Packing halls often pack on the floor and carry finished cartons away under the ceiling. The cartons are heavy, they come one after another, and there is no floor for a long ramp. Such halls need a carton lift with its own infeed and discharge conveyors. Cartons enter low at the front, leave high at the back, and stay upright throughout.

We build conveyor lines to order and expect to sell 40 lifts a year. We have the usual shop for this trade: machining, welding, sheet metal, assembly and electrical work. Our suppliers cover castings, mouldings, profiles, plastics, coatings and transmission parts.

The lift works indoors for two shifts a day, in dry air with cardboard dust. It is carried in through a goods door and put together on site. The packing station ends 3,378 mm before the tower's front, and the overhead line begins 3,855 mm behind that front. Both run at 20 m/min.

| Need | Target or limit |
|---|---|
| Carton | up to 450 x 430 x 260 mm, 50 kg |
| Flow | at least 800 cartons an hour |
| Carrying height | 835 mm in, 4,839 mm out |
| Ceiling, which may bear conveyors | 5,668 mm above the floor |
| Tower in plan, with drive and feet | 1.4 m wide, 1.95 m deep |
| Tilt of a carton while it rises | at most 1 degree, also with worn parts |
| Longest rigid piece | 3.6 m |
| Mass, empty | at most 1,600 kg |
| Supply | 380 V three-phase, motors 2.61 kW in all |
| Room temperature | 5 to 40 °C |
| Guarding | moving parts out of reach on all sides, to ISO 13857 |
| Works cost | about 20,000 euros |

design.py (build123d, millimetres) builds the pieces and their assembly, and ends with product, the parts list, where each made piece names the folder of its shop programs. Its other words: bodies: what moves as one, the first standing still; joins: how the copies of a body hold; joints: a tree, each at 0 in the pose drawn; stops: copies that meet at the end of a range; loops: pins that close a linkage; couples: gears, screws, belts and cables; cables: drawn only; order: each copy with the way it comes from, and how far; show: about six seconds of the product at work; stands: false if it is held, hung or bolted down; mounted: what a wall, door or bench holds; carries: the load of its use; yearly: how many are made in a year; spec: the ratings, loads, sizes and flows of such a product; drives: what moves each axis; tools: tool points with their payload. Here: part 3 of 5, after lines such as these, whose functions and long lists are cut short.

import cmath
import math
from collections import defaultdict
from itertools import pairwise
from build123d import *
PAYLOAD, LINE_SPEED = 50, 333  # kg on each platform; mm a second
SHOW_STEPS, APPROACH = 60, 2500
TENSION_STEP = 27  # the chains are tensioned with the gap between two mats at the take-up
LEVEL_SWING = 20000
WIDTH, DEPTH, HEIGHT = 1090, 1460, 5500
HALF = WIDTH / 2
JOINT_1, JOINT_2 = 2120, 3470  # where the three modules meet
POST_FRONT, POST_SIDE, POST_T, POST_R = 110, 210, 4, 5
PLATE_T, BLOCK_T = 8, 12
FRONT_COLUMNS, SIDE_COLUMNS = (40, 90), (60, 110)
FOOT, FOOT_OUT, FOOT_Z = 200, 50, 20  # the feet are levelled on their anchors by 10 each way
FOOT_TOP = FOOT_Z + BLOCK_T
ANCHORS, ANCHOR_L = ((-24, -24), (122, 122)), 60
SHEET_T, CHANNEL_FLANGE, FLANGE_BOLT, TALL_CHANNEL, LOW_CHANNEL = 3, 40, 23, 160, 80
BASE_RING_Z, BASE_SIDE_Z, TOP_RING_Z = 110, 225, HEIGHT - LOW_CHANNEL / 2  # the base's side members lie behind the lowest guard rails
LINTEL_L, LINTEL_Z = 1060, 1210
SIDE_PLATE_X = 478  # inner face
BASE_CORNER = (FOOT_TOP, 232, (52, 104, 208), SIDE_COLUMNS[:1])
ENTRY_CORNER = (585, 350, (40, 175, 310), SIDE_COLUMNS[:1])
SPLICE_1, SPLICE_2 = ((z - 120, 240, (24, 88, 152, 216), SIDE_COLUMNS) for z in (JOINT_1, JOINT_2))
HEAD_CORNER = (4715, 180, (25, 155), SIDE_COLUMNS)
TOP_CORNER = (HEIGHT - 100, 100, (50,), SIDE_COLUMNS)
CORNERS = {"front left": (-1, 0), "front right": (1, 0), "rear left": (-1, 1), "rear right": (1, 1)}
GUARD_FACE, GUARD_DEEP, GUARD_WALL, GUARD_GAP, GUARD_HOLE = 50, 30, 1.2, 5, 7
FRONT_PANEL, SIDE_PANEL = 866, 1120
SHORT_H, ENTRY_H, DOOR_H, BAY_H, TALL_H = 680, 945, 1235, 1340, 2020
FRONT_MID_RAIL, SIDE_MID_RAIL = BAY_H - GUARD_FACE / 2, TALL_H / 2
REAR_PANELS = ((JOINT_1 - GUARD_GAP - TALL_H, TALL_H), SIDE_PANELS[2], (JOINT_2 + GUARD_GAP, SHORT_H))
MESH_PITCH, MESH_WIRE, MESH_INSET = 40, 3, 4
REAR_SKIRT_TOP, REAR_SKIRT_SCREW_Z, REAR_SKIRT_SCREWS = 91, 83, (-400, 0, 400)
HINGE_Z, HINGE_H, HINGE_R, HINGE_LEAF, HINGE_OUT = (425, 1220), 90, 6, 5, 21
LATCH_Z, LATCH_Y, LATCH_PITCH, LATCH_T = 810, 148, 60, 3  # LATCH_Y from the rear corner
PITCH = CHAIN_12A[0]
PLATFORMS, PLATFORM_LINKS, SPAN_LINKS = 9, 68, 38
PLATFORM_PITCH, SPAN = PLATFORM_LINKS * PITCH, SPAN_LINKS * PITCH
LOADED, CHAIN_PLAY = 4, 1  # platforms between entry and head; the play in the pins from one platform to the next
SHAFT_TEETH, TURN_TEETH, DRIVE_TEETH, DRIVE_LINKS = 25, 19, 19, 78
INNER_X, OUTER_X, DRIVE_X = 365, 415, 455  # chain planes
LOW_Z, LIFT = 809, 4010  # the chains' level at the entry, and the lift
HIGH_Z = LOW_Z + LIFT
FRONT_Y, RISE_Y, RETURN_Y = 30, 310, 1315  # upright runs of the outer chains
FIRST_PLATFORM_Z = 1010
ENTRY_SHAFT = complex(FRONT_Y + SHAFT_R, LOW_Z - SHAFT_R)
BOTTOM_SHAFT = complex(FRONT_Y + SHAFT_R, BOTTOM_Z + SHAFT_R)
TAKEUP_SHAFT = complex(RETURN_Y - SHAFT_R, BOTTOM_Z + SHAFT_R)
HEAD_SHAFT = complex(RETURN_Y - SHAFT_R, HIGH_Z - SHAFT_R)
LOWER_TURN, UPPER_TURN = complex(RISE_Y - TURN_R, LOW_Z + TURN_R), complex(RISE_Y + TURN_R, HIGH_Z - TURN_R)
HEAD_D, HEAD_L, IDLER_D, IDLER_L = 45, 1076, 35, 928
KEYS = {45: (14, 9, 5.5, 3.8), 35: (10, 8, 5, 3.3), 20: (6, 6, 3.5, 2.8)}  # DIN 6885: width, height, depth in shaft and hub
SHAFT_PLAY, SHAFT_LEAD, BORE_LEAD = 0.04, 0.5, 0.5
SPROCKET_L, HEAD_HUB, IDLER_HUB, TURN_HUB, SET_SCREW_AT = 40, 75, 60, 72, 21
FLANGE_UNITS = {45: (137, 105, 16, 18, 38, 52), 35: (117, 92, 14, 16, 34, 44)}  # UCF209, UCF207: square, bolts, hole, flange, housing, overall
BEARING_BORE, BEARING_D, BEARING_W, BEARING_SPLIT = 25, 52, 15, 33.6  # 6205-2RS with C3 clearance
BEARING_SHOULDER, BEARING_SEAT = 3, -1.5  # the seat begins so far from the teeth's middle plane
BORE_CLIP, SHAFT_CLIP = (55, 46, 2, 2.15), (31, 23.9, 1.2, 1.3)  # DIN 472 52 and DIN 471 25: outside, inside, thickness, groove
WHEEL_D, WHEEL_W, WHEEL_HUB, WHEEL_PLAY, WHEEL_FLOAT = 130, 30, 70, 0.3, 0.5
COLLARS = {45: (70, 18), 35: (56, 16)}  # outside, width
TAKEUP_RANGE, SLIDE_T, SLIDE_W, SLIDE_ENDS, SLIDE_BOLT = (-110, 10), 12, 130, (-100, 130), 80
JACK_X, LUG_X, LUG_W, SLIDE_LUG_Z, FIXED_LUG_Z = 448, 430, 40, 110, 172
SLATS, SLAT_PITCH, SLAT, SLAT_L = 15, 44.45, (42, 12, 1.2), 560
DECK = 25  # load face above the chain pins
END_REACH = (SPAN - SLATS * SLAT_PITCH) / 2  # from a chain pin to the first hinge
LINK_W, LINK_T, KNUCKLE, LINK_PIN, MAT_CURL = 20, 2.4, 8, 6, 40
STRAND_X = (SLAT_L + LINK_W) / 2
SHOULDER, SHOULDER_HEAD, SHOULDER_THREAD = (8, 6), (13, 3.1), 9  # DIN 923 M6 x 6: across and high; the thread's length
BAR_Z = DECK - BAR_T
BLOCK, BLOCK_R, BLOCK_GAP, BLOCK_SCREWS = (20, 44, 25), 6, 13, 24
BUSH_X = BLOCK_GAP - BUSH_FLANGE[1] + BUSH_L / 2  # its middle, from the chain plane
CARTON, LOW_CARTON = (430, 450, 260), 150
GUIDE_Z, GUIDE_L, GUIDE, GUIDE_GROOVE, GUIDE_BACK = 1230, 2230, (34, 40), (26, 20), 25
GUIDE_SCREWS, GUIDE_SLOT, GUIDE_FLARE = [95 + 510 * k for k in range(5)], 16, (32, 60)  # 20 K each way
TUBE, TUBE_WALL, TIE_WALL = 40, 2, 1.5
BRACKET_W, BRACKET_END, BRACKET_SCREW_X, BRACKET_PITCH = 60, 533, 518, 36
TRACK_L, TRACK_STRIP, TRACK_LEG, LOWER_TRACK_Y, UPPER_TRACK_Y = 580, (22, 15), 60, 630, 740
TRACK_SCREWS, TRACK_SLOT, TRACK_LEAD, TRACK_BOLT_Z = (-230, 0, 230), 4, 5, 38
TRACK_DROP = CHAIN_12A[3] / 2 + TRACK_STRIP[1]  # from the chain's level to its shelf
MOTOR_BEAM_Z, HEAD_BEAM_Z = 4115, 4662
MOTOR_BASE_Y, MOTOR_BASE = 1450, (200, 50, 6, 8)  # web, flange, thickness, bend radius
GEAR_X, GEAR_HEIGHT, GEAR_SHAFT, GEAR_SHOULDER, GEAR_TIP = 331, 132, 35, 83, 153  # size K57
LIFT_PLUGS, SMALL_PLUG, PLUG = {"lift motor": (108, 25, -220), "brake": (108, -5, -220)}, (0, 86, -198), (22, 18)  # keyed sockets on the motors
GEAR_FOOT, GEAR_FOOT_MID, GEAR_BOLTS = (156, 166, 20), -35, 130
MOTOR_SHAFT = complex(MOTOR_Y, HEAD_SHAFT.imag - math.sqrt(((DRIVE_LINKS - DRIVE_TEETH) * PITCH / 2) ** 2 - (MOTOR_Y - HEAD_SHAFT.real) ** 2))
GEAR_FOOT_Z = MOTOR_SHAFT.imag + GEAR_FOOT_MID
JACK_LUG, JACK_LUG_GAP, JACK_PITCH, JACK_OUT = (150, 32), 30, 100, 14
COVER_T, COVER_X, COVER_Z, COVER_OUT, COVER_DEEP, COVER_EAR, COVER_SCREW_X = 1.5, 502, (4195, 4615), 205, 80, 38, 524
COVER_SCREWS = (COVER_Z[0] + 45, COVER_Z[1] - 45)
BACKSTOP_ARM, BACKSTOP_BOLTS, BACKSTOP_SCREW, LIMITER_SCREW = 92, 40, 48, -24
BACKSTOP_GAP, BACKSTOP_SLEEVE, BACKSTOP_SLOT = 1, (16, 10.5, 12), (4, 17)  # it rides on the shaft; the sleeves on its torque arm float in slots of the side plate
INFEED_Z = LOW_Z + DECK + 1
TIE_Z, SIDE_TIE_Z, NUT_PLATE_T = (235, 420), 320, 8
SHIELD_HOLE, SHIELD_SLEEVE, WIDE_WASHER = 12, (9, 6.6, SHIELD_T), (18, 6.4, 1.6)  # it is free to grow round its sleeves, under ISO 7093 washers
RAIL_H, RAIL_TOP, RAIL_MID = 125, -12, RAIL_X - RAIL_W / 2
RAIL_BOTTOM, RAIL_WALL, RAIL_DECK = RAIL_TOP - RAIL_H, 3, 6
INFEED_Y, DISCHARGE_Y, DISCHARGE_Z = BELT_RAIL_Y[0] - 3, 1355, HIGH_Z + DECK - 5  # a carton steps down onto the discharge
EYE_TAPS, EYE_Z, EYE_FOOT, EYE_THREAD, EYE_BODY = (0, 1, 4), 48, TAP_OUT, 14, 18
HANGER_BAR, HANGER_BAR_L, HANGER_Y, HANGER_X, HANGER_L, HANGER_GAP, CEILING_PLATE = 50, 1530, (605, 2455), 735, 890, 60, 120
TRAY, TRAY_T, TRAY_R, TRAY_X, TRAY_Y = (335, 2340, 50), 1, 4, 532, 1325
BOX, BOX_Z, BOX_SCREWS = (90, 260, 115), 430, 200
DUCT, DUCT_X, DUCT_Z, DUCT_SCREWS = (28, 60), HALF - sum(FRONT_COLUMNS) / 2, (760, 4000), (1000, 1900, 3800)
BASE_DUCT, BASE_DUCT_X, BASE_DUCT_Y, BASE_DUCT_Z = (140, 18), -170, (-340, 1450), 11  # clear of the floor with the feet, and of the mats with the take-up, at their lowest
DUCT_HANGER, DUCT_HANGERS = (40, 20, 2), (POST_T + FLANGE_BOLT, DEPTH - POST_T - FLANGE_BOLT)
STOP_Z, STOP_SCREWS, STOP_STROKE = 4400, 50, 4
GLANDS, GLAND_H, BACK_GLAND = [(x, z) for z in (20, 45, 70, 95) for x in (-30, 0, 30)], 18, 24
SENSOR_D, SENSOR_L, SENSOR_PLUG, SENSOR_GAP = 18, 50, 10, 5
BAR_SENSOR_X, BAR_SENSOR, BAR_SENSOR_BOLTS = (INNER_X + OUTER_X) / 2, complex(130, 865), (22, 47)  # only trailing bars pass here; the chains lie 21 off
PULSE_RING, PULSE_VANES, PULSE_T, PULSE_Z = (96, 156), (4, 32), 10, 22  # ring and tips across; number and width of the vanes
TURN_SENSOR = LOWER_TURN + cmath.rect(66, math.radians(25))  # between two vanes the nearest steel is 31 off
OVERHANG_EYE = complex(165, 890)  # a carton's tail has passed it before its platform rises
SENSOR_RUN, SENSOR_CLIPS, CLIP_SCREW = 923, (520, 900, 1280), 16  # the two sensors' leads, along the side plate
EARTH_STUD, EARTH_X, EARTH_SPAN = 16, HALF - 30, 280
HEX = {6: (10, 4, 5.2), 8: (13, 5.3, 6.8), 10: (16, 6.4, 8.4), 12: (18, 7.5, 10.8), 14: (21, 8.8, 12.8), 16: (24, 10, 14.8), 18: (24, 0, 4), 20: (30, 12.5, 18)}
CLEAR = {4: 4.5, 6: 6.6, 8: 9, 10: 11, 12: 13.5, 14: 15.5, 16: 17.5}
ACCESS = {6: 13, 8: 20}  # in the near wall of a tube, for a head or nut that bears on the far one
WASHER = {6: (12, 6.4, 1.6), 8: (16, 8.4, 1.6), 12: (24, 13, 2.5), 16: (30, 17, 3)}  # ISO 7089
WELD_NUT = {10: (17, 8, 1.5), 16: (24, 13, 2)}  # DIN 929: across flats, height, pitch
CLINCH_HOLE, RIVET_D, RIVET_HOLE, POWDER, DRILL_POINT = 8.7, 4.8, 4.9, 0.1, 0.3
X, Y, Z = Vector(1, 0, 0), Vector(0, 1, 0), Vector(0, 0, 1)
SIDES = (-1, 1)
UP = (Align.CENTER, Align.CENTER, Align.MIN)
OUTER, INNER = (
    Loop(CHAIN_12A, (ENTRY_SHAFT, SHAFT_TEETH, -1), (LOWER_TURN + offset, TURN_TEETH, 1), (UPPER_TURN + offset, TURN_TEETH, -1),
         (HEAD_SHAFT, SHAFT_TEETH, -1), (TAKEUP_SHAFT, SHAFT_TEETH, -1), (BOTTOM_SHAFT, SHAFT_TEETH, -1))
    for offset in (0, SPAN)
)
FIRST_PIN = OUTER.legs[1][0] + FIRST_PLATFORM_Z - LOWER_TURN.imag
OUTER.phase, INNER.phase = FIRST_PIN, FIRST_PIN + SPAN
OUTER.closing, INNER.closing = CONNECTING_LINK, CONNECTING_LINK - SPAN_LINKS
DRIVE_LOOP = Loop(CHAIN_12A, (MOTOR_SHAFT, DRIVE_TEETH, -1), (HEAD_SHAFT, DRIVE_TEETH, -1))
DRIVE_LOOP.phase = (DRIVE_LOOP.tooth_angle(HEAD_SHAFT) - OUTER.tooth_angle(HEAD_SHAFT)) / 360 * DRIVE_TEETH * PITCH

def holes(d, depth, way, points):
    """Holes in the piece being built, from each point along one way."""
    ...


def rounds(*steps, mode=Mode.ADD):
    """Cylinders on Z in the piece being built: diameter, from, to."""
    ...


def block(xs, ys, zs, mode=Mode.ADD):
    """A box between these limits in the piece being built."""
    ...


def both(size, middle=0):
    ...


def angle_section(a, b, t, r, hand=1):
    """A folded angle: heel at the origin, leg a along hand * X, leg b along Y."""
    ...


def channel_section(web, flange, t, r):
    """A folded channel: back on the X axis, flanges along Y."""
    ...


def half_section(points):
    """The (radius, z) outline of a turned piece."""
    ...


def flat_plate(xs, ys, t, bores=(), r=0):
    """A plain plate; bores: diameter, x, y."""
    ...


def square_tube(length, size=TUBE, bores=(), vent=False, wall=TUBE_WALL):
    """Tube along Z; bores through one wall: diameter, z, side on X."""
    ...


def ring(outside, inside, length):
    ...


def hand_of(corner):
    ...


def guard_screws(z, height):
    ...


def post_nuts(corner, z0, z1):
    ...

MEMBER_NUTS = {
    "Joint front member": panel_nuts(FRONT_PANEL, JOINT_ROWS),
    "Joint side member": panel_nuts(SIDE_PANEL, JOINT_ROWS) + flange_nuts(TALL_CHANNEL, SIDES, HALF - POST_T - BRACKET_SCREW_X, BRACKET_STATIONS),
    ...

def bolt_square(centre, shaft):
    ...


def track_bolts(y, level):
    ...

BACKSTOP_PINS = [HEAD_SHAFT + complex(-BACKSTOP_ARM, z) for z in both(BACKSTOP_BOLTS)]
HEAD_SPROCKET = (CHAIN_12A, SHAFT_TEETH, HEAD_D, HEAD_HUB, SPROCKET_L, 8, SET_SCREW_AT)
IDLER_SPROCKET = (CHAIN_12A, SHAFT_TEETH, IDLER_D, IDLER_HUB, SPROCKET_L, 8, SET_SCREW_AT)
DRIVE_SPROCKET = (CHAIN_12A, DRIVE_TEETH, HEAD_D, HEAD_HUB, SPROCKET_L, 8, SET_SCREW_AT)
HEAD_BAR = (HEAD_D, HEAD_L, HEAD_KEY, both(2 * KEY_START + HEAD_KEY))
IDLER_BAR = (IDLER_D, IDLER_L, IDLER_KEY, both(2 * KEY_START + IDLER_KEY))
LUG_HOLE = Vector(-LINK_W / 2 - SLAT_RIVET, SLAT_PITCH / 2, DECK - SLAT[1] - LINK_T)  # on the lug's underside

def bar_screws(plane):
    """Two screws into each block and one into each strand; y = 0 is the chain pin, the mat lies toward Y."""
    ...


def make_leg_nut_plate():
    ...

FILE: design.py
def sensor_bracket(reach, bolts):
    """Foot along X, upright along Y."""
    with BuildPart() as part:
        extrude(angle_section(bolts[-1] + EYE_FOOT, reach + 18, POST_T, POST_R), 16, both=True)
        holes(CLEAR[8], POST_T, Y, [(x, 0, 0) for x in bolts])
        holes(SENSOR_D + 0.5, POST_T, X, [(0, reach, 0)])
    return part.part


def make_eye_bracket():
    return sensor_bracket(EYE_Z, [EYE_FOOT])


def make_sensor_bracket():
    return sensor_bracket(SIDE_PLATE_X - BAR_SENSOR_X, BAR_SENSOR_BOLTS)


def make_hanger_bar():
    half = [(CLEAR[16], HANGER_X, wall) for wall in SIDES] + [(d, x, wall) for x in (RAIL_MID, TRAY_X) for d, wall in ((CLEAR[8], 1), (ACCESS[8], -1))]
    return square_tube(HANGER_BAR_L, HANGER_BAR, [(d, z, wall) for d, x, wall in half for z in both(2 * x, HANGER_BAR_L / 2)])


def make_hanger():
    return square_tube(HANGER_L)


def make_hanger_nut_plate():
    return make_leg_nut_plate()


def make_ceiling_plate():
    return flat_plate(both(CEILING_PLATE), both(CEILING_PLATE), NUT_PLATE_T, [(CLEAR[10], x, y) for x in both(85) for y in both(85)], r=6)


def make_catch_tray():
    wide, long, high = TRAY
    with BuildPart() as part:
        extrude(channel_section(wide, high, TRAY_T, TRAY_R), long / 2, both=True)
        holes(CLEAR[8], TRAY_T, Y, [(0, 0, y - TRAY_Y) for y in HANGER_Y])
    return part.part


# ---------------------------------------------------------------- electrics


def make_inductive_sensor():
    """M18 barrel; its face lies on z = 0, and its M12 plug on the other end."""
    with BuildPart() as part:
        rounds((SENSOR_D - 2, 0, 2), (SENSOR_D, 2, SENSOR_L), (12, SENSOR_L, SENSOR_L + SENSOR_PLUG))
    return part.part


def make_photo_eye():
    with BuildPart() as part:
        rounds((SENSOR_D, 0, EYE_THREAD), (12, EYE_THREAD + EYE_BODY, EYE_THREAD + EYE_BODY + SENSOR_PLUG))
        block(both(22), both(32), (EYE_THREAD, EYE_THREAD + EYE_BODY))
    return part.part


def make_sensor_nut():
    return make_nut(SENSOR_D)


def make_terminal_box():
    """Its back lies on z = 0. Glands stand on its top, bottom and back; the plug for the cabinet's cable is on the lid."""
    wide, high, deep = BOX
    with BuildPart() as part:
        Box(wide, high, deep, align=UP)
        fillet(part.edges().filter_by(Axis.Z), 6)
        block(both(43), both(120), (deep, deep + 28))
        block(both(35), both(104), (deep + 12, deep + 28), mode=Mode.SUBTRACT)
        with Locations(*[Plane(origin=(x, side * high / 2, z), z_dir=Y * side) for side in SIDES for x, z in GLANDS]):
            Cylinder(9, GLAND_H, align=UP)
        rounds((BACK_GLAND, -GLAND_H, 0))
        holes(6, 12, Z, [(0, y, 0) for y in both(BOX_SCREWS)])
    return part.part


def make_cable_duct():
    """Trunking with one way for power and one for signals. Its back lies on y = 0."""
    wide, deep = DUCT
    with BuildPart() as part:
        block(both(wide), (0, deep), (0, DUCT_Z[1] - DUCT_Z[0]))
        for ys in ((2, deep / 2 - 0.5), (deep / 2 + 0.5, deep - 1.5)):
            block(both(wide - 3), ys, (0, DUCT_Z[1] - DUCT_Z[0]), mode=Mode.SUBTRACT)
        holes(CLEAR[6], 2, Y, [(0, 0, z - DUCT_Z[0]) for z in DUCT_SCREWS])
        holes(14, deep, Y, [(0, 3, z - DUCT_Z[0]) for z in DUCT_SCREWS])
    return part.part


def make_base_duct():
    """Flat trunking along Y with two hangers: power on the left of the rib, signals on the right."""
    (wide, deep), (span, strap, t), top = BASE_DUCT, DUCT_HANGER, BASE_RING_Z - LOW_CHANNEL / 2 - BASE_DUCT_Z
    with BuildPart() as part:
        block(both(wide), BASE_DUCT_Y, (0, deep))
        for xs in ((1.5 - wide / 2, -27), (-25.5, wide / 2 - 1.5)):
            block(xs, BASE_DUCT_Y, (1.5, deep - 2), mode=Mode.SUBTRACT)
        for y in DUCT_HANGERS:
            block(both(span), both(strap, y), (deep, top))
            block(both(span - 2 * t), both(strap, y), (deep, top - t), mode=Mode.SUBTRACT)
            holes(CLEAR[6], t, -Z, [(0, y, top)])
            holes(ACCESS[6], deep, Z, [(0, y, 0)])
    return part.part


def make_cable_clip():
    """Its screw lies on Z, and two leads pass along X."""
    with BuildPart() as part:
        block(both(12), (-7, CLIP_SCREW), (0, 2))
        block(both(12), both(15, CLIP_SCREW), (0, 7.5))
        block(both(12), both(11, CLIP_SCREW), (0, 5.5), mode=Mode.SUBTRACT)
        holes(CLEAR[6], 2, Z, [(0, 0, 0)])
    return part.part


def make_earth_stud():
    """Weld stud with its flange, the lead's ring lug and toothed washer, and the nut."""
    with BuildPart() as part:
        rounds((14, 0, 3), (12, 3, 6), (6, 6, EARTH_STUD))
        add(Pos(Z=6) * make_nut(6))
    return part.part


def make_stop_station():
    with BuildPart() as part:
        Box(68, 68, 54, align=UP)
        fillet(part.edges().filter_by(Axis.Z), 6)
        rounds((22.2, 34, 54), mode=Mode.SUBTRACT)
        with Locations(Plane(origin=(0, -34, 42), z_dir=-Y)):
            Cylinder(8, 14, align=UP)
        holes(6, 12, Z, [(0, y, 0) for y in both(STOP_SCREWS)])
    return part.part


def make_stop_button():
    with BuildPart() as part:
        rounds((22, 34 + STOP_STROKE, 66), (40, 66, 80))
        fillet(part.edges().sort_by(Axis.Z)[-1], 6)
    return part.part


# ---------------------------------------------------------------- fasteners


def tube_plug(w, h, wall):
    """Its head lies on the tube's end, at z = 0."""
    with BuildPart() as part:
        with BuildSketch():
            RectangleRounded(w, h, 2 * wall)
        extrude(amount=2)
        with BuildSketch():
            RectangleRounded(w - 2 * wall + 0.06, h - 2 * wall + 0.06, wall + 1)
            Rectangle(w - 2 * wall - 5, h - 2 * wall - 5, mode=Mode.SUBTRACT)
        extrude(amount=-8)
    return part.part


def make_stile_plug():
    return tube_plug(GUARD_FACE, GUARD_DEEP, GUARD_WALL)


def make_tube_plug():
    return tube_plug(TUBE, TUBE, TUBE_WALL)


def make_hanger_bar_plug():
    return tube_plug(HANGER_BAR, HANGER_BAR, TUBE_WALL)


def make_bolt(d, length):
    """ISO 4017"""
    with BuildPart() as part:
        with BuildSketch():
            RegularPolygon(HEX[d][0] / 2, 6, major_radius=False)
        extrude(amount=HEX[d][1])
        rounds((d, -length, 0))
    return part.part


def make_nut(d, height=None, flats=None):
    """ISO 4032"""
    with BuildPart() as part:
        with BuildSketch():
            RegularPolygon((flats or HEX[d][0]) / 2, 6, major_radius=False)
            Circle(d / 2, mode=Mode.SUBTRACT)
        extrude(amount=height or HEX[d][2])
    return part.part


def make_thin_nut(d):
    """ISO 4035"""
    return make_nut(d, d / 2)


def make_weld_nut(d):
    """DIN 929"""
    flats, height, _ = WELD_NUT[d]
    return make_nut(d, height, flats)


def make_lock_nut(d):
    """ISO 7040"""
    with BuildPart() as part:
        add(make_nut(d))
        add(Pos(Z=HEX[d][2]) * ring(1.5 * d, d, 0.3 * d))
    return part.part


def make_clinch_nut(d):
    with BuildPart() as part:
        rounds((CLINCH_HOLE, -0.9, 0), (11, 0, 4))
        rounds((d, -0.9, 4), mode=Mode.SUBTRACT)
    return part.part


def make_washer(d):
    return ring(*WASHER[d])


def make_wide_washer():
    return ring(*WIDE_WASHER)


def blind_rivet(grip):
    """ISO 15983, as set."""
    with BuildPart() as part:
        rounds((9.5, 0, 1.5), (RIVET_D, -grip, 0), (6.5, -grip - 3.5, -grip))
        rounds((2.7, -2, 1.5), mode=Mode.SUBTRACT)
    return part.part


def make_hinge_rivet():
    return blind_rivet(HINGE_LEAF + GUARD_WALL)


def make_slat_rivet():
    return blind_rivet(LINK_T + SLAT[2])


def make_latch_rivet():
    return blind_rivet(LATCH_T + GUARD_WALL)


def key_socket(across, top, deep):
    with BuildSketch(Plane.XY.offset(top)) as socket:
        RegularPolygon(across / 2, 6, major_radius=False)
    extrude(socket.sketch, -deep, mode=Mode.SUBTRACT)


def make_button_screw(d, length):
    """ISO 7380"""
    with BuildPart() as part:
        revolve(half_section([(0, -length), (d / 2, -length), (d / 2, 0), (0.875 * d, 0), (0.8 * d, 0.22 * d), (0.38 * d, 0.55 * d), (0, 0.55 * d)]), Axis.Z)
        key_socket(0.62 * d, 0.55 * d, 0.35 * d)
    return part.part


def make_sunk_screw(d, length):
    """ISO 10642"""
    with BuildPart() as part:
        revolve(half_section([(0, -length), (d / 2, -length), (d / 2, -0.62 * d), (1.12 * d, 0), (0, 0)]), Axis.Z)
        key_socket(0.62 * d, 0, 0.4 * d)
    return part.part


def make_shoulder_screw():
    """DIN 923 M6. Its shoulder seats on z = 0."""
    (d, long), (head, high) = SHOULDER, SHOULDER_HEAD
    with BuildPart() as part:
        rounds((6, -SHOULDER_THREAD, 0), (d, 0, long), (head, long, long + high))
        block(both(head), both(1.6), (long + high / 2, long + high), mode=Mode.SUBTRACT)
    return part.part


def make_set_screw(d, length):
    """ISO 4026"""
    with BuildPart() as part:
        rounds((d, -length, 0))
        chamfer(part.edges().sort_by(Axis.Z)[0], 0.6)
        key_socket(d / 2, 0, 0.39 * length)
    return part.part


def make_stud(d, length):
    with BuildPart() as part:
        rounds((d, -length, 0))
    return part.part


# ---------------------------------------------------------------- layout: places, bodies, joints and order of assembly

places, bodies = defaultdict(list), defaultdict(list, frame=[])

joins, joints, loops, couples, stops, drives, tools, mounted = [], [], [], [], [], [], [], []
leads, earths = {}, {}  # where each cable ends: point and way out; the tip of each earth stud
nut_seats = []  # where a clinch nut can go: the sheet's group, its copy, and the place on it


def on(point, normal, x_dir=None):
    return Plane(origin=point, x_dir=x_dir, z_dir=normal).location


def across(x, centre, side=1, angle=0):
    """A place on an axis across the machine: Z along side * X, and X at this angle from the flow."""
    return on((x, centre.real, centre.imag), X * side, Y.rotate(Axis.X, angle))


def numbers(vector):
    return [round(v, 5) + 0 for v in vector]


def join(kind, first, *others):
    joins.extend([first, other, kind] for other in others)


def joint(name, kind, at, parent="frame", **more):
    """A joint along the Z of a place. The body that it moves has its name."""
    joints.append({"name": name, "type": kind, "on": parent, "moves": name, "at": numbers(at.position), "axis": numbers(at.z_axis.direction), **more})


def belted(follower, wheel, driver, driving_wheel, belt, **more):
    couples.append({"follows": follower, "drive": driver, "between": [wheel, driving_wheel], "belt": belt, **more})


class Group:
    """Copies that are put together in turn. Places and ways are in the group's own coordinates."""

    def __init__(self, name, at=Location(), body="frame"):
        self.name, self.at, self.body, self.steps = name, at, body, []

    def way(self, way):
        return numbers((self.at * Pos(way)).position - self.at.position)

    def copy(self, piece, at, body=None):
        places[piece].append(self.at * at)
        name = f"{piece}-{len(places[piece])}"
        bodies[body or self.body].append(name)
        return name

    def step(self, names, way, travel, then=()):
        self.steps.append({"put": names} | ({"path": [self.way(move) for move in (way * travel, *then)]} if then else {"from": self.way(way), "travel": travel}))
        return names

    def put(self, piece, at, way=None, travel=80, body=None):
        """One copy; it comes along its own Z unless a way is given."""
        return self.step([self.copy(piece, at, body)], way or at.z_axis.direction, travel)[0]

    def each(self, piece, spots, travel=None, body=None, then=()):
        """Fasteners, each along its own Z; those that point one way go in together. then: the rest of their way out."""
        travel = travel or (float(piece.rpartition("x")[2]) + 2 if "x" in piece.split()[-1] else 30)
        ways, names = defaultdict(list), [self.copy(piece, at, body) for at in spots]
        for name, at in zip(names, spots):
            ways[tuple(numbers(at.z_axis.direction))].append(name)
        for way, alike in ways.items():
            self.step(alike, Vector(way), travel, then)
        return names

    def sheet(self, piece, at, seats, way, studs=()):
        """A thin-walled piece that gets its clinch nuts and earth studs before it is coated and fitted."""
        sheet = Group(f"{piece.lower()} {len(places[piece]) + 1}", self.at * at)
        name = sheet.put(piece, Location())
        nut_seats.extend((sheet, name, on(*seat)) for seat in seats)
        for label, spot in studs:
            sheet.earth(label, name, sheet.at.inverse() * spot)
        self.add(sheet, way)
        return name

    def screw_to_sheet(self, piece, spots, travel=None):
        """Screws, and the clinch nut behind each."""
        for at in spots:
            sheet, name, seat = min(nut_seats, key=lambda s: ((s[0].at * s[2]).position - (self.at * at).position).length)
            join("press", sheet.put("Clinch nut M6", seat, travel=8), name)
        self.each(piece, spots, travel)

    def on_washers(self, d, length, spots, **how):
        self.each(f"Washer M{d}", spots, 6, **how)
        return self.each(f"Bolt M{d}x{length}", [at * Pos(Z=WASHER[d][2]) for at in spots], **how)

    def earth(self, label, host, at):
        join("weld", self.put("Earth stud", at, travel=20), host)
        earths[label] = (self.at * at * Pos(Z=EARTH_STUD)).position

    def nut_plate(self, piece, at):
        """The plate that closes a tube, with a weld nut on its inner face."""
        end = Group(f"{piece.lower()} {len(places[piece]) + 1}", self.at * at)
        plate = end.put(piece, Location())
        join("weld", end.put("Weld nut M16", Rot(X=180)), plate)
        self.add(end, at.z_axis.direction * 40)
        return plate

    def thread(self, names):
        self.steps += [{"put": [name], "in_place": "threaded"} for name in names]
        return names

    def plug(self, piece, tube, *ends):
        join("press", tube, *[self.put(piece, end, travel=20) for end in ends])

    def add(self, group, *path):
        """A group that was built aside; the path leads from its place outward."""
        self.steps += [{"group": group.name, "steps": group.steps}, {"put": ["@" + group.name], "path": [self.way(move) for move in path]}]


machine = Group("machine")
SIDE_NAME = {-1: "left", 1: "right"}


def corner_place(corner):
    side, rear = CORNERS[corner]
    return Pos(side * HALF, rear * DEPTH) * Rot(Z=180 * rear)


def upright(corner, inset, z, height, either_hand=True):
    """The place of a post or angle. One that serves either hand is turned end for end."""
    hand = hand_of(corner)
    at = corner_place(corner) * Pos(hand * inset, inset, z)
    return at * Pos(Z=height) * Rot(Y=180) if hand < 0 and either_hand else at


def front_member(rear, z, up=1):
    """The place of a channel across the front or the rear, with its X up or down."""
    inward = -1 if rear else 1
    return on((0, rear * DEPTH + inward * POST_T, z), X * -inward * up, Z * up)


def ring_frame(name, level, piece, z, members, side_z=None):
    """Four corner angles and four channels, MIG-welded in a jig. All seams, the feet's too, lie on the inside, clear of the posts."""
    frame, corners = Group(name), {}
    for corner, spot in CORNERS.items():
        handed = level is BASE_CORNER
        corners[spot] = frame.copy(f"{piece} {SIDE_NAME[-hand_of(corner)]}" if handed else piece, upright(corner, POST_T, *level[:2], not handed))
    frame.step([corners[-1, 0]], Z, 400)
    for a, b in pairwise(((-1, 0), (1, 0), (1, 1), (-1, 1), (-1, 0))):
        if a[1] == b[1]:
            member, at = f"{members} front member", front_member(a[1], z)
        else:
            member, at = f"{members} side member", on((a[0] * (HALF - POST_T), DEPTH / 2, side_z or z), Y, Z * -a[0])
        join("weld", frame.sheet(member, at, MEMBER_NUTS[member], Z * 400), corners[a], corners[b])
        if b != (-1, 0):
            frame.step([corners[b]], Z, 400)
    return frame, corners


def corner_bolts(level, sides=SIDES, span=(0, HEIGHT)):
    low, _, rows, columns = level
    spots = []
    for corner, (side, _) in CORNERS.items():
        at, hand = corner_place(corner), hand_of(corner)
        for z in [low + row for row in rows if span[0] < low + row < span[1] and side in sides]:
            spots += [at * on((hand * x, 0, z), -Y) for x in FRONT_COLUMNS] + [at * on((0, y, z), X * -hand) for y in columns]
    machine.each("Bolt M12x16", spots)


def beam_bolts(rear, z):
    inward = Y * (-1 if rear else 1)
    points = [Vector(side * (HALF - x), rear * DEPTH, z) for side in SIDES for x in FRONT_COLUMNS]
    machine.each("Bolt M12x20", [on(p, -inward) for p in points])
    machine.each("Nut M12", [on(p + inward * (POST_T + SHEET_T), inward) for p in points], 60)


POST_EARTHS = {
    "front left": {"entry": on((-DUCT_X, 0, 500), -Y)},
    "rear right": {"box": on((EARTH_X, DEPTH, 190), Y), "head": on((HALF, DEPTH - 30, DISCHARGE_Z + RAIL_BOTTOM - HANGER_BAR / 2), X),
                   **{(z, side): on((EARTH_X, DEPTH, z + side * EARTH_SPAN / 2), Y) for z in (JOINT_1, JOINT_2) for side in SIDES}},
}


def posts(module, side, z0, z1):
    for corner in [c for c in CORNERS if CORNERS[c][0] == side]:
        middle = module == "Middle"
        studs = [(label, at) for label, at in POST_EARTHS.get(corner, {}).items() if z0 < at.position.Z < z1]
        machine.sheet("Middle post" if middle else f"{module} post {corner}", upright(corner, 0, z0, z1 - z0, middle), post_nuts(corner, z0, z1),
                      X * side * 360 + Z * 180, studs)


def set_screw(group, hub, shaft, size, z, body=None):
    d, length = size
    group.each(f"Set screw M{d}x{length}", [hub * on((0, (shaft - SHAFT_PLAY) / 2 + length, z), Y)], 25, body)


def keyed_on(group, piece, at, sizes, way, travel, body=None):
    name = group.put(piece, at, way, travel, body)
    set_screw(group, at, sizes[2], (8, 10) if sizes[5] == 8 else (6, 6), sizes[6], body)
    return name


def key_place(axis, shaft, z):
    return axis * on((shaft / 2 - KEYS[shaft][2], 0, z), X, Z)


level_tracks = {}  # the wear strip in each chain's plane
chain_wheels = []  # joint, sprocket, the plane of its chain, and how it follows the head shaft


def shaft_line(name, centre, kind, bar, sizes, parent="frame"):
    """A through shaft with its two mat wheels, and its four sprockets keyed in phase."""
    line, angle = Group(name, body=name), OUTER.tooth_angle(centre)
    axis = across(0, centre, 1, angle)
    line.put(f"{kind} shaft", axis)
    for side in SIDES:
        collar = across(side * (STRAND_X - WHEEL_W / 2 - WHEEL_FLOAT), centre, -side, angle)
        line.put(f"{kind} collar", collar, X * side, 300)
        set_screw(line, collar, bar[0], (8, 10), COLLARS[bar[0]][1] / 2)
        line.put(f"{kind} mat wheel", across(side * STRAND_X, centre, side), travel=300)
    line.each(f"{kind} key", [key_place(axis, bar[0], z) for z in bar[3]])
    for side in SIDES:
        for plane in (INNER_X, OUTER_X):
            sprocket = keyed_on(line, f"{kind} sprocket", across(side * plane, centre, -side, angle), sizes, X * side, 250)
            chain_wheels.append((name, sprocket, side * plane, {"ratio": 1}))
    joint(name, "hinge", across(0, centre, -1), parent)
    return line


def flange_bearing(group, kind, at, shaft, body):
    group.step([group.copy(f"{kind} bearing housing", at), group.copy(f"{kind} bearing insert", at, body)], at.z_axis.direction, 80)
    on_flange = [at * Pos(c.real, c.imag, FLANGE_UNITS[shaft][3]) for c in bolt_square(0, shaft)]
    on_plate = [at * on((c.real, c.imag, -PLATE_T), -Z) for c in bolt_square(0, shaft)]
    if group.body == "take-up":
        group.on_washers(12, 30, on_flange)
    else:
        d, cramped = 14 if shaft == HEAD_D else 12, body == "entry shaft"  # behind the corner angle there is room only for nuts
        heads, nuts = (on_flange, on_plate) if cramped else (on_plate, on_flange)
        group.each(f"Bolt M{d}x40", heads, 80)
        group.each(f"Nut M{d}", nuts, 20 if cramped else 120, then=[Z * -400] * cramped)
    return at, shaft, (6, 6), sum(FLANGE_UNITS[shaft][4:]) / 2, body


def facing(x, centre, side):
    """Like across, with Y up."""
    return across(x, centre, side, 90 - 90 * side)


def side_frame(name, side, level, turn, sense):
    """A side plate between two corner angles, with its two turning sprockets and its level track."""
    name, lower = f"{name} {SIDE_NAME[side]}", level is ENTRY_CORNER
    frame = Group(name)
    plate = frame.put("Lower side plate" if lower else "Head side plate", across(side * (SIDE_PLATE_X + PLATE_T / 2) - PLATE_T / 2, 0j))
    for corner in [c for c in CORNERS if CORNERS[c][0] == side]:
        join("weld", plate, frame.put("Entry corner" if lower else "Head corner", upright(corner, POST_T, *level[:2]), Y * (2 * CORNERS[corner][1] - 1), 200))
    if lower:
        join("weld", plate, frame.put("Fixed lug", on((side * JACK_X, TAKEUP_SHAFT.real, TAKEUP_SHAFT.imag + FIXED_LUG_Z), Z, X * side), X * -side))
    plane, y, z = (INNER_X, LOWER_TRACK_Y, LOW_Z) if lower else (OUTER_X, UPPER_TRACK_Y, HIGH_Z)
    frame.put("Lower track shelf" if lower else "Upper track shelf", on((side * SIDE_PLATE_X, y, z - TRACK_DROP), Y * -side, X * -side), X * -side, 200)
    frame.each("Bolt M8x12", [across(side * (SIDE_PLATE_X - POST_T), c, -side) for c in track_bolts(y, z)])
    strip = Pos(side * plane, y, z - TRACK_DROP + TRACK_STRIP[1])
    level_tracks[side * plane] = frame.put("Wear strip", strip)
    frame.each("Sunk screw M4x20", [strip * Pos(Y=offset) for offset in TRACK_SCREWS])
    for which, plane, loop, centre in (("near", OUTER_X, OUTER, turn), ("far", INNER_X, INNER, turn + SPAN)):
        body, at = f"{name} {which} turn", across(side * plane, centre, side, loop.tooth_angle(centre))
        idler = Group(body, at, body)
        sprocket = idler.put("Turning sprocket", Location())
        if lower and side * plane == OUTER_X:
            idler.put("Pulse ring", Pos(Z=PULSE_Z))
            idler.each("Set screw M6x10", [on((0, TURN_HUB / 2 + 10, PULSE_Z + PULSE_T / 2), Y)], 25)
        seats = [Pos(Z=BEARING_SEAT + k * BEARING_W) for k in range(2)]
        rings = [idler.step([idler.copy("Bearing outer ring", seat), idler.copy("Bearing inner ring", seat, "frame")], Z, 60) for seat in seats]
        join("snap", idler.put("Bore clip", Pos(Z=BEARING_SEAT + 2 * BEARING_W)), sprocket)
        axle = idler.put("Short stub axle" if plane == OUTER_X else "Long stub axle", Location(), body="frame")
        join("snap", idler.put("Shaft clip", Pos(Z=BEARING_SEAT - SHAFT_CLIP[2]), -Z, body="frame"), axle)
        for outer, _ in rings:
            join("press", outer, sprocket)
        frame.add(idler, X * -side * 100)
        frame.each("Nut M20", [across(side * (SIDE_PLATE_X + PLATE_T), centre, side)])
        joint(body, "hinge", across(side * (plane + BEARING_W), centre, sense))
        chain_wheels.append((body, sprocket, side * plane, {"ratio": SHAFT_TEETH / TURN_TEETH, "crossed": lower}))
    return frame


def take_up():
    """The rear bottom shaft on two slides, which long bolts push down as their nuts turn against the fixed lugs."""
    name = "take-up"
    unit, centre, locks = Group(name, body=name), TAKEUP_SHAFT, []
    for side in SIDES:
        half = Group(f"{name} {SIDE_NAME[side]}", body=name)
        slide = half.put("Takeup slide", facing(side * SIDE_PLATE_X, centre, -side))
        join("weld", slide, half.put("Slide lug", jack(side, SLIDE_LUG_Z), X * -side))
        half.each("Bolt M16x200", [jack(side, SLIDE_LUG_Z, -Z)])
        locks.append(flange_bearing(half, "Idler", facing(side * (SIDE_PLATE_X - SLIDE_T), centre, -side), IDLER_D, "take-up shaft"))
        unit.add(half, X * side * 100)
        if side < 0:
            unit.add(shaft_line("take-up shaft", centre, "Idler", IDLER_BAR, IDLER_SPROCKET, name), X * 100)
    for lock in locks:
        set_screw(unit, *lock)
    unit.put("Takeup tie", Pos(0, centre.real, centre.imag + SLIDE_LUG_Z + BLOCK_T), travel=220)
    unit.each("Nut M16", [jack(side, SLIDE_LUG_Z + BLOCK_T + PLATE_T) for side in SIDES], 200)
    return unit


def jack(side, z, way=Z):
    return on((side * JACK_X, TAKEUP_SHAFT.real, TAKEUP_SHAFT.imag + z), way, X * side)


def take_up_nuts(group, kind, z, travel):
    """Two nuts against the fixed lugs. Gives how far they are backed off to free the slides."""
    backed_off = {f"{SIDE_NAME[side]} {kind} nut": -360 * travel / 2 for side in SIDES}
    for side, (body, angle) in zip(SIDES, backed_off.items()):
        nut = group.put("Nut M16", jack(side, z), travel=120, body=body)
        joint(body, "screw", jack(side, z), "take-up", pitch=2, range=sorted([0, angle]))  # the stroke that is used; the thread runs on
        stops.append({"joint": body, "at": 0, "between": [nut, f"Fixed lug-{SIDES.index(side) + 1}"]})
    return backed_off


def photo_eye(group, name, wall, t):
    """An eye through a wall so thick. wall: the middle of its hole on the side that the eye watches, with Z into it."""
    eye = wall * Pos(Z=t - EYE_THREAD)
    group.put("Photo eye", eye)
    group.each("Sensor nut", [wall * Rot(X=180)])
    plug = group.at * eye * Pos(Z=EYE_THREAD + EYE_BODY + SENSOR_PLUG)
    leads[name] = plug.position, plug.z_axis.direction


def eye_on_rail(group, name, seat):
    group.put("Eye bracket", seat * on((-EYE_FOOT, 0, 0), -Y, X), Z)
    group.each("Button screw M8x16", [seat * Pos(Z=POST_T)])
    photo_eye(group, name, seat * on((-EYE_FOOT, 0, EYE_Z), X, Y), POST_T)


def lift_sensors(frame):
    """One sensor looks down on each trailing bar as it leaves the entry shaft; the other counts the vanes of the pulse ring."""
    bracket = on((SIDE_PLATE_X, BAR_SENSOR.real, BAR_SENSOR.imag), -Y, Z)
    frame.put("Sensor bracket", bracket, -X)
    frame.each("Bolt M8x12", [bracket * on((x, POST_T, 0), Y) for x in BAR_SENSOR_BOLTS])
    seat = Pos(BAR_SENSOR_X, BAR_SENSOR.real, BAR_SENSOR.imag)
    sensors = {"platform sensor": (Pos(BAR_SENSOR_X, BAR_SENSOR.real, LOW_Z + DECK + SENSOR_GAP), [seat * Rot(X=180), seat * Pos(Z=POST_T)]),
               "rotation sensor": (across(OUTER_X + PULSE_Z + PULSE_T + SENSOR_GAP, TURN_SENSOR), [across(SIDE_PLATE_X + PLATE_T, TURN_SENSOR)])}
    for name, (face, nuts) in sensors.items():
        frame.put("Inductive sensor", face, travel=100)
        frame.each("Sensor nut", nuts, 40)
        leads[name] = (face * Pos(Z=SENSOR_L + SENSOR_PLUG)).position, face.z_axis.direction
    clips = [across(SIDE_PLATE_X + PLATE_T, complex(y, SENSOR_RUN - CLIP_SCREW)) for y in SENSOR_CLIPS]
    frame.each("Cable clip", clips)
    frame.each("Button screw M6x10", [at * Pos(Z=2) for at in clips])


def foot_works():
    works, locks = Group("foot works"), []
    for side in SIDES:
        frame = side_frame("lower", side, ENTRY_CORNER, LOWER_TURN, 1)
        shafts = {"entry shaft": ENTRY_SHAFT, "bottom shaft": BOTTOM_SHAFT}
        locks += [flange_bearing(frame, "Idler", facing(side * SIDE_PLATE_X, centre, -side), IDLER_D, name) for name, centre in shafts.items()]
        if side > 0:
            lift_sensors(frame)
        else:
            photo_eye(frame, "overhang eye", across(-SIDE_PLATE_X, OVERHANG_EYE, -1), PLATE_T)
        works.add(frame, X * side * 250)
        if side < 0:
            for name, centre in shafts.items():
                works.add(shaft_line(name, centre, "Idler", IDLER_BAR, IDLER_SPROCKET), X * 250)
    for lock in locks:
        set_screw(works, *lock)
    joint("take-up", "slide", Pos(0, TAKEUP_SHAFT.real, TAKEUP_SHAFT.imag), range=list(TAKEUP_RANGE))
    slide = joints[-1]
    unit = take_up()
    slide["after"] = take_up_nuts(unit, "adjusting", FIXED_LUG_Z - HEX[16][2], TAKEUP_RANGE[1])
    works.add(unit, Z * -600)
    bolts = works.on_washers(12, 25, [across(side * (SIDE_PLATE_X + PLATE_T), TAKEUP_SHAFT + 1j * z, side) for side in SIDES for z in both(2 * SLIDE_BOLT)], body="take-up")
    slide["after"] |= take_up_nuts(works, "jam", FIXED_LUG_Z + BLOCK_T, TAKEUP_RANGE[0])
    slide["after"] |= {name: round(row[TENSION_STEP], 7) for name, row in show_values.items()}
    slide["holds_by"] = [bolts[0], "Lower side plate-1"]
    stops.extend({"joint": "take-up", "at": end, "between": slide["holds_by"]} for end in slide["range"])
    return works


def head_works():
    works, angle = Group("head works"), OUTER.tooth_angle(HEAD_SHAFT)
    left, right = frames = [side_frame("upper", side, HEAD_CORNER, UPPER_TURN, -1) for side in SIDES]
    locks = [flange_bearing(frame, "Head", facing(side * (SIDE_PLATE_X + PLATE_T), HEAD_SHAFT, side), HEAD_D, "head shaft") for side, frame in zip(SIDES, frames)]
    arm_x = BACKSTOP_GAP - SIDE_PLATE_X
    race = across(arm_x, HEAD_SHAFT, 1, angle)
    left.step([left.copy("Backstop housing", across(arm_x, HEAD_SHAFT)), left.copy("Backstop race", race, "head shaft")], X, 20, [Z * -200])
    left.each("Backstop sleeve", [across(arm_x, c, -1) for c in BACKSTOP_PINS])
    left.each("Bolt M10x25", [across(arm_x - BACKSTOP_SLEEVE[2], c, -1) for c in BACKSTOP_PINS])
    works.add(left, X * -250)
    line = shaft_line("head shaft", HEAD_SHAFT, "Head", HEAD_BAR, HEAD_SPROCKET)
    keyed_on(line, "Drive sprocket", across(DRIVE_X, HEAD_SHAFT, -1, angle), DRIVE_SPROCKET, X, 150)
    works.add(line, X * 250)
    works.add(right, X * 250)
    for lock in locks:
        set_screw(works, *lock)
    set_screw(works, race, HEAD_D, (8, 10), BACKSTOP_SCREW, "head shaft")
    return works


JACK_LUG_Z = GEAR_FOOT_Z + GEAR_FOOT[1] / 2 + JACK_LUG_GAP


def drive_frame():
    frame = Group("drive frame")
    base = frame.put("Motor base", on((GEAR_X, MOTOR_BASE_Y, GEAR_FOOT_Z), Z, -X))
    join("weld", base, frame.sheet("Lintel", front_member(1, MOTOR_BEAM_Z, -1), MEMBER_NUTS["Lintel"], Z * -80),
         frame.put("Head beam", front_member(1, HEAD_BEAM_Z), Z), frame.put("Jack lug", Pos(GEAR_X, MOTOR_BASE_Y, JACK_LUG_Z), Y))
    return frame


def tower():
    anchors = [corner_place(corner) * Pos(hand_of(corner) * x, y) for corner in CORNERS for x, y in ANCHORS]
    base, corners = ring_frame("base frame", BASE_CORNER, "Base corner", BASE_RING_Z, "End", BASE_SIDE_Z)
    for corner, spot in CORNERS.items():
        join("weld", corners[spot], base.put("Foot plate", corner_place(corner) * Pos(Z=FOOT_Z) * Rot(Z=45 - 45 * hand_of(corner)), -Z))
    base.put("Base duct", Pos(BASE_DUCT_X, 0, BASE_DUCT_Z), -Z)
    base.screw_to_sheet("Button screw M6x10", [on((BASE_DUCT_X, y, BASE_RING_Z - LOW_CHANNEL / 2 - DUCT_HANGER[2]), -Z) for y in DUCT_HANGERS], 80)
    machine.add(base, Z * 300)
    mounted.extend(machine.each(f"Stud M16x{ANCHOR_L}", [at * Pos(Z=ANCHOR_L) for at in anchors]))
    machine.each("Thin nut M16", [at * on((0, 0, FOOT_Z), -Z) for at in anchors])
    machine.each("Nut M16", [at * Pos(Z=FOOT_TOP) for at in anchors])

    posts("Lower", -1, FOOT_TOP, JOINT_1)
    corner_bolts(BASE_CORNER, [-1])
    for mat in bottom_mats:
        machine.add(mat, Z * 2200)
    machine.add(foot_works(), X * 2, Z * 2200)
    corner_bolts(ENTRY_CORNER, [-1])
    for rear in (0, 1):
        machine.sheet("Lintel", front_member(rear, LINTEL_Z), MEMBER_NUTS["Lintel"], X * 1200)
    posts("Lower", 1, FOOT_TOP, JOINT_1)
    for rear, level in enumerate((BASE_CORNER, ENTRY_CORNER)):
        corner_bolts(level, [1])
        beam_bolts(rear, LINTEL_Z)
    machine.add(ring_frame("lower joint frame", SPLICE_1, "Splice corner", JOINT_1, "Joint")[0], Z * 200)
    corner_bolts(SPLICE_1, span=(0, JOINT_1))
    for side in SIDES:
        posts("Middle", side, JOINT_1, JOINT_2)
    corner_bolts(SPLICE_1, span=(JOINT_1, HEIGHT))
    machine.add(ring_frame("upper joint frame", SPLICE_2, "Splice corner", JOINT_2, "Joint")[0], Z * 200)
    corner_bolts(SPLICE_2, span=(0, JOINT_2))
    chain_guides()
    posts("Upper", -1, JOINT_2, HEIGHT)
    corner_bolts(SPLICE_2, [-1], (JOINT_2, HEIGHT))
    machine.add(drive_frame(), X * 1200)
    machine.add(head_works(), X * 200, Z * 1000)
    corner_bolts(HEAD_CORNER, [-1])
    posts("Upper", 1, JOINT_2, HEIGHT)
    corner_bolts(SPLICE_2, [1], (JOINT_2, HEIGHT))
    corner_bolts(HEAD_CORNER, [1])
    for z in (MOTOR_BEAM_Z, HEAD_BEAM_Z):
        beam_bolts(1, z)
    machine.add(ring_frame("top frame", TOP_CORNER, "Top corner", TOP_RING_Z, "End")[0], Z * 200)
    corner_bolts(TOP_CORNER)


def chain_guides():
    seats = (JOINT_1 + TALL_CHANNEL / 2, Z), (JOINT_2 - TALL_CHANNEL / 2, -Z)
    for side in SIDES:
        for size, plane, y in (("Short", OUTER_X, RISE_Y), ("Long", INNER_X, RISE_Y + SPAN)):
            guide, at = Group(f"{SIDE_NAME[side]} guide at {y:.0f}"), on((side * (plane + GUIDE_BACK), y, GUIDE_Z), Z, X * -side)
            tube = guide.put("Guide upright", at * Pos(X=-TUBE / 2))
            brackets = [on((side * BRACKET_SCREW_X, y, z), way, X * side) for z, way in seats]
            join("weld", tube, *[guide.put(f"{size} guide bracket", bracket, X * side) for bracket in brackets])
            guide.put("Chain guide", at, X * -side)
            guide.each("Sunk screw M6x20", [at * on((GUIDE[0] - GUIDE_GROOVE[0], 0, z), X) for z in GUIDE_SCREWS], 50)
            guide.each("Lock nut M6", [at * on((-TUBE_WALL, 0, z), -X) for z in GUIDE_SCREWS], 50)  # only snug, so that the guide can slide
            guide.plug("Tube plug", tube, *[at * on((-TUBE / 2, 0, z), way, X) for z, way in ((0, -Z), (GUIDE_L, Z))])
            machine.add(guide, X * -side * 200, Z * 2500)
            machine.screw_to_sheet("Bolt M6x12", [bracket * Pos(0, offset, POST_T) for bracket in brackets for offset in both(BRACKET_PITCH)])


def gearmotor_unit(group, piece, at, shaft_at, body, way):
    names = group.step([group.copy(piece, at), group.copy(f"{piece} shaft", shaft_at, body)], way, 150)
    joint(body, "hinge", group.at * shaft_at * Rot(X=180))
    return names


def lift_drive():
    at, angle = Pos(GEAR_X, MOTOR_SHAFT.real, MOTOR_SHAFT.imag), DRIVE_LOOP.tooth_angle(MOTOR_SHAFT)
    motor = gearmotor_unit(machine, "Lift gearmotor", at, across(GEAR_X + GEAR_SHOULDER, MOTOR_SHAFT, 1, angle), "reducer", Y)
    feet = [Vector(x, MOTOR_BASE_Y, z) for x in both(GEAR_BOLTS, GEAR_X) for z in both(GEAR_BOLTS, GEAR_FOOT_Z)]
    for side, pair in zip(SIDES, (feet[:2], feet[2:])):
        machine.each("Bolt M12x40", [on(p + Y * GEAR_FOOT[2], Y, Z) for p in pair], then=[X * side * 200])
    machine.each("Washer M12", [on(p - Y * MOTOR_BASE[2], -Y, Z) for p in feet])
    machine.each("Nut M12", [on(p - Y * (MOTOR_BASE[2] + WASHER[12][2]), -Y, Z) for p in feet])
    lugs = [Pos(x, MOTOR_BASE_Y + JACK_OUT, JACK_LUG_Z) for x in both(JACK_PITCH, GEAR_X)]
    machine.each("Nut M12", [lug * Pos(Z=BLOCK_T) for lug in lugs])
    machine.each("Bolt M12x70", [lug * Pos(Z=70 - JACK_LUG_GAP) for lug in lugs])
    for name, plug in LIFT_PLUGS.items():
        leads[name] = at.position + Vector(plug) + Z * PLUG[1], Z
    hub = across(DRIVE_X, MOTOR_SHAFT, 1, angle)
    limiter = machine.put("Torque limiter", hub, travel=150, body="reducer")
    set_screw(machine, hub, GEAR_SHAFT, (8, 10), LIMITER_SCREW, "reducer")
    chain, = machine.thread([machine.copy("Drive chain", across(DRIVE_X, 0j))])
    belted("reducer", limiter, "head shaft", "Drive sprocket-1", chain, ratio=1)
    machine.put("Drive cover", on((COVER_X, DEPTH, sum(COVER_Z) / 2), -X, Y), Y, 300)
    machine.screw_to_sheet("Button screw M6x10", [on((COVER_SCREW_X, DEPTH + COVER_T, z), Y) for z in COVER_SCREWS])
    # 1.5 kW at 42 rpm gives 320 N m, or 4.2 kN on the chains; the limiter carries 3.5 kN and slips at 280 N m
    drives.append({"joint": "lift", "by": motor, "rated": 3500, "peak": 3680, "speed": LINE_SPEED, "brake": True})


def lift_chains():
    chains = {side * plane: machine.thread([machine.copy(piece, across(side * plane, 0j))])[0]
              for piece, plane in (("Outer chain", OUTER_X), ("Inner chain", INNER_X)) for side in SIDES}
    for plane in both(2 * OUTER_X):
        join("rests", chains[plane], level_tracks[plane])
    head = {plane: sprocket for name, sprocket, plane, _ in chain_wheels if name == "head shaft"}
    for name, sprocket, plane, how in chain_wheels:
        if name != "head shaft":
            belted(name, sprocket, "head shaft", head[plane], chains[plane], **how)
    belted("head shaft", head[OUTER_X], "lift", "Chain pin-2", "Outer chain-2", ratio=360 / (SHAFT_TEETH * PITCH))
    belted(f"platform {LOADED + 1}", f"Chain pin-{4 * LOADED + 2}", "head shaft", head[OUTER_X], "Outer chain-2", ratio=SHAFT_TEETH * PITCH / 360)


hanging, bottom_mats = Group("hanging the mats"), []


def headings(points):
    return [math.degrees(cmath.phase(b - a)) for a, b in pairwise(points)]


def chain_length(k, end):
    pins, length = [(below[end], own[end]) for below, own in zip(MAT_POINTS[k - 1], MAT_POINTS[k])], PLATFORM_PITCH + CHAIN_PLAY
    return [(a, a + cmath.rect(length / 2, cmath.phase(b - a) + math.acos(abs(b - a) / length)), b) for a, b in pins]

def platform(k):
    """One slat mat between its two end bars. 

    The lowest platform carries the lift axis, and the first on the return follows it down. The others are tied to these two
    by the chains. A mat that curls has a hinge at each slat."""
    s, name, values, carriers = FIRST_PIN + k * PLATFORM_PITCH, f"platform {k + 1}" if k else "lift", {}, {}
    points, angles = MAT_POINTS[k][0], list(zip(*map(headings, MAT_POINTS[k])))
    frames = [Pos(0, p.real, p.imag) * Rot(X=row[0]) for p, row in zip(points, angles)]
    curls = any(abs(a - b) > 1 for a, b in zip(angles[0], angles[-1]))
    links = [name] + [f"{name} link {j}" if curls else name for j in range(1, len(frames))]

    def chain_hinge(body, x, point, parent, own, carried, limits=(-180, 180)):
        bends = [(a - b + 180) % 360 - 180 for a, b in zip(own, carried)]
        values[body] = [bend - bends[0] for bend in bends]
        joint(body, "hinge", across(x, point), parent, range=[round(end - bends[0], 2) for end in limits], limp=True)

    for pair, plane, end in (("outer", OUTER_X, 0), ("inner", INNER_X, -1)):
        carriers[-plane] = k + 1 not in (LOADED, PLATFORMS) and f"{pair} chain from {k + 1}"
        if k not in (0, LOADED):
            length, carriers[plane] = chain_length(k, end), f"{pair} chain to {k + 1}"
            first, second = zip(*map(headings, length))
            if k - 1 in (0, LOADED):
                parent, carried = ("lift", [90] * len(first)) if k == 1 else (f"platform {k}", [-90] * len(first))
            else:
                parent, carried = f"{pair} chain to {k}", [headings(row)[1] for row in chain_length(k - 1, end)]
            start = f"{pair} chain from {k}"
            chain_hinge(start, -plane, length[0][0], parent, first, carried)
            chain_hinge(carriers[plane], plane, length[0][1], start, second, first)
            if pair == "outer":
                chain_hinge(name, plane - BUSH_X, points[0], carriers[plane], angles[0], second)
        elif k:
            closing = OUTER.at(OUTER.phase + OUTER.closing * PITCH)[0]
            hanging.thread([hanging.copy("Connecting pin", across(side * plane, closing), name) for side in SIDES])
    rise = [round(turn.imag - FIRST_PLATFORM_Z) for turn in (LOWER_TURN, UPPER_TURN)]
    if k == 0:
        values[name] = SHOW_TRAVEL
        joint(name, "slide", Pos(0, RISE_Y + SPAN / 2, FIRST_PLATFORM_Z), range=rise)
    elif k == LOADED:
        joint(name, "slide", on((0, RETURN_Y, points[0].imag), -Z), range=rise)
    else:
        loops.append({"between": [links[-1], carriers[INNER_X]], "at": numbers(across(INNER_X - BUSH_X, points[-1]).position), "axis": [1, 0, 0]})
    for j, (parent, body) in enumerate(pairwise(links) if curls else (), 1):
        chain_hinge(body, 0, points[j], parent, angles[j], angles[j - 1], (-MAT_CURL, 0.1))

    mat, lugs, strands = Group(f"mat {k + 1}"), [], []
    starts = [frames[0] * Pos(Y=END_REACH - SLAT_PITCH), *frames[1:]]
    for side in SIDES:
        at = Pos(STRAND_X) if side > 0 else Pos(-STRAND_X, SLAT_PITCH) * Rot(Z=180)
        strand = Group(f"{SIDE_NAME[side]} strand {k + 1}")
        lugs.append(at * on(LUG_HOLE, -Z))
        strands.append(strand.thread([strand.copy("Strand link" if 0 < j <= SLATS else "Strand end link", start * at, links[j]) for j, start in enumerate(starts)]))
        mat.add(strand, X * side * 40)
        if side < 0:
            at = on((0, SLAT_PITCH / 2, DECK - SLAT[1] / 2), X, Y)
            slats = mat.step([mat.copy("Slat", start * at, body) for start, body in zip(starts[1:-1], links[1:-1])], X, 40)
    for j, slat in enumerate(slats, 1):
        for rivet, row in zip(mat.each("Slat rivet", [starts[j] * lug for lug in lugs], 12, links[j]), strands):
            join("stake", rivet, slat, row[j])
    ends = ("Trailing bar", OUTER_X, frames[0], links[0]), ("Leading bar", INNER_X, frames[-1] * Pos(Y=END_REACH) * Rot(Z=180), links[-1])
    for piece, plane, at, body in ends:
        mat.put(piece, at * Pos(Z=DECK), travel=40, body=body)
        seats = [at * on((side * (plane - BLOCK_GAP - BLOCK[0] / 2), 0, 0), Z, X * side) for side in SIDES]
        blocks = mat.step([mat.copy("Attachment block", seat, body) for seat in seats], -at.z_axis.direction, 40)
        bushes = mat.each("Block bush", [at * on((side * (plane - BLOCK_GAP), 0, 0), X * side) for side in SIDES], 12, body)
        for pair in zip(bushes, blocks):
            join("press", *pair)
        screws, fixed = bar_screws(plane), 4 if plane == OUTER_X else 6
        mat.each("Sunk screw M6x25", [at * Pos(x, y, DECK) for x, y in screws[:fixed]], body=body)
        mat.each("Shoulder screw", [at * Pos(x, y, BAR_Z) for x, y in screws[fixed:]], body=body)
    if k < PLATFORMS - 2:
        hanging.add(mat, *([Z * 3, Y * -1200] if k < 3 else [Z * 800] if k == 3 else [Y * 45, Z * 4600]))
    else:
        bottom_mats.append(mat)
    for _, plane, at, body in ends:
        for side in SIDES:
            pin_at, carrier = at * on((side * plane, 0, 0), X * -side, Z), carriers.get(side * plane) or body
            pin = hanging.thread([hanging.copy("Chain pin", pin_at, carrier)])[0]
            join("snap", *hanging.each("Pin clip", [pin_at * Pos(Z=BLOCK_GAP + BLOCK[0] + 0.1)], 4, carrier, [pin_at.x_axis.direction * -15]), pin)
    if k <= 3:
        tools.append({"on": slats[SLATS // 2], "at": numbers(carton_place(s).position), "payload_kg": PAYLOAD})
    return values


def carton_place(s):
    """Where a carton is when its platform's trailing pin is at s; before and after the tower it runs on level."""
    held = min(max(s, 0), OUTER.legs[2][0])
    pin = OUTER.at(held)[0] + s - held
    return Pos(0, pin.real + SPAN / 2, INFEED_Z if s < -SPAN / 4 else DISCHARGE_Z if pin.real > HEAD_SHAFT.real else pin.imag + DECK)


def cartons():
    values = {}
    for k in (1, 2, 3, -1):
        s = FIRST_PIN + k * PLATFORM_PITCH
        at = carton_place(s - APPROACH * (k < 0))
        moves = [carton_place(s + travel).position - at.position for travel in SHOW_TRAVEL]
        reach = [0, math.ceil(moves[-1].Y)]
        if reach[1] < SPAN / 2:  # it stays on its platform
            load = machine.put("Carton", at, -Y, 1000, f"platform {k + 1}")
            join("rests", load, *[f"Slat-{k * SLATS + j}" for j in (4, 8, 12)])
        elif k > 0:
            machine.put("Carton", at, Z, 800, "leaving carton")
            joint("leaving carton", "slide", on(at.position, Y), loose=True, range=reach)
            values["leaving carton"] = [move.Y for move in moves]
        else:
            machine.put("Low carton", at, Z, 800, "entering carton")
            joint("entering carton", "turn-slide", on(at.position - Y * (LEVEL_SWING + CARTON[1] / 2), Y), about=[1, 0, 0], loose=True, range={"slide": reach, "turn": [0, 20]})
            values["entering carton.slide"] = [move.Y for move in moves]
            values["entering carton.turn"] = [math.degrees(math.asin(max(move.Z, 0) / LEVEL_SWING)) for move in moves]
    return values


def guard(name, at, width, height, mid_rail=None, body="frame", wire="Mesh"):
    """A tube frame with mesh tacked into it. Its back lies on z = 0, and it stands on y = 0."""
    panel, door = Group(name, at, body), body == "door"
    kind = {SHORT_H: "Short", ENTRY_H: "Entry", DOOR_H: "Base", BAY_H: "Bay", TALL_H: "Tall"}[height]
    stile_x, inside = both(width - GUARD_FACE), width - 2 * GUARD_FACE
    levels = sorted([*guard_screws(0, height), *([mid_rail] if mid_rail else [])])
    first = panel.put("Hinge stile" if door else f"{kind} stile", on((stile_x[0], 0, GUARD_DEEP / 2), Y, X))
    rails = panel.step([panel.copy("Side guard rail" if width == SIDE_PANEL else "Front guard rail", on((-inside / 2, y, GUARD_DEEP / 2), X, Y)) for y in levels], Z, 50)
    second = panel.put("Latch stile" if door else f"{kind} stile", on((stile_x[1], 0, GUARD_DEEP / 2), Y, X), Z)
    for rail in rails:
        join("weld", rail, first, second)
    for (y0, y1), pair in zip(pairwise(levels), pairwise(rails)):
        mesh = panel.put(f"{wire} {inside}x{y1 - y0 - GUARD_FACE:.0f}", Pos(0, (y0 + y1) / 2, GUARD_DEEP - MESH_INSET - MESH_WIRE))
        join("weld", mesh, first, second, *pair)
    for x, tube in zip(stile_x, (first, second)):
        panel.plug("Stile plug", tube, *[on((x, y, GUARD_DEEP / 2), way, X) for y, way in ((0, -Y), (height, Y))])
    machine.add(panel, at.z_axis.direction * 60)
    if not door:
        screw = f"Button screw M6x{12 if width == SIDE_PANEL else 10}"
        machine.screw_to_sheet(screw, [at * Pos(x, y, GUARD_WALL) for x in stile_x for y in guard_screws(0, height)], 45)


def nearest(piece, point):
    """The name of the copy that lies nearest to a point."""
    gaps = [(at.position - Vector(point)).length for at in places[piece]]
    return f"{piece}-{gaps.index(min(gaps)) + 1}"


def rear_guards():
    for z, height in REAR_PANELS:
        guard(f"rear guard at {z}", on((0, DEPTH - POST_T, z), Y, -X), FRONT_PANEL, height, height == TALL_H and FRONT_MID_RAIL,
              wire="Fine mesh" if z < JOINT_2 else "Mesh")
    machine.put("Rear skirt", Pos(Y=DEPTH - POST_T), Y)
    machine.screw_to_sheet("Button screw M6x12", [on((x, DEPTH - POST_T + SHEET_T, REAR_SKIRT_SCREW_Z), Y) for x in REAR_SKIRT_SCREWS])
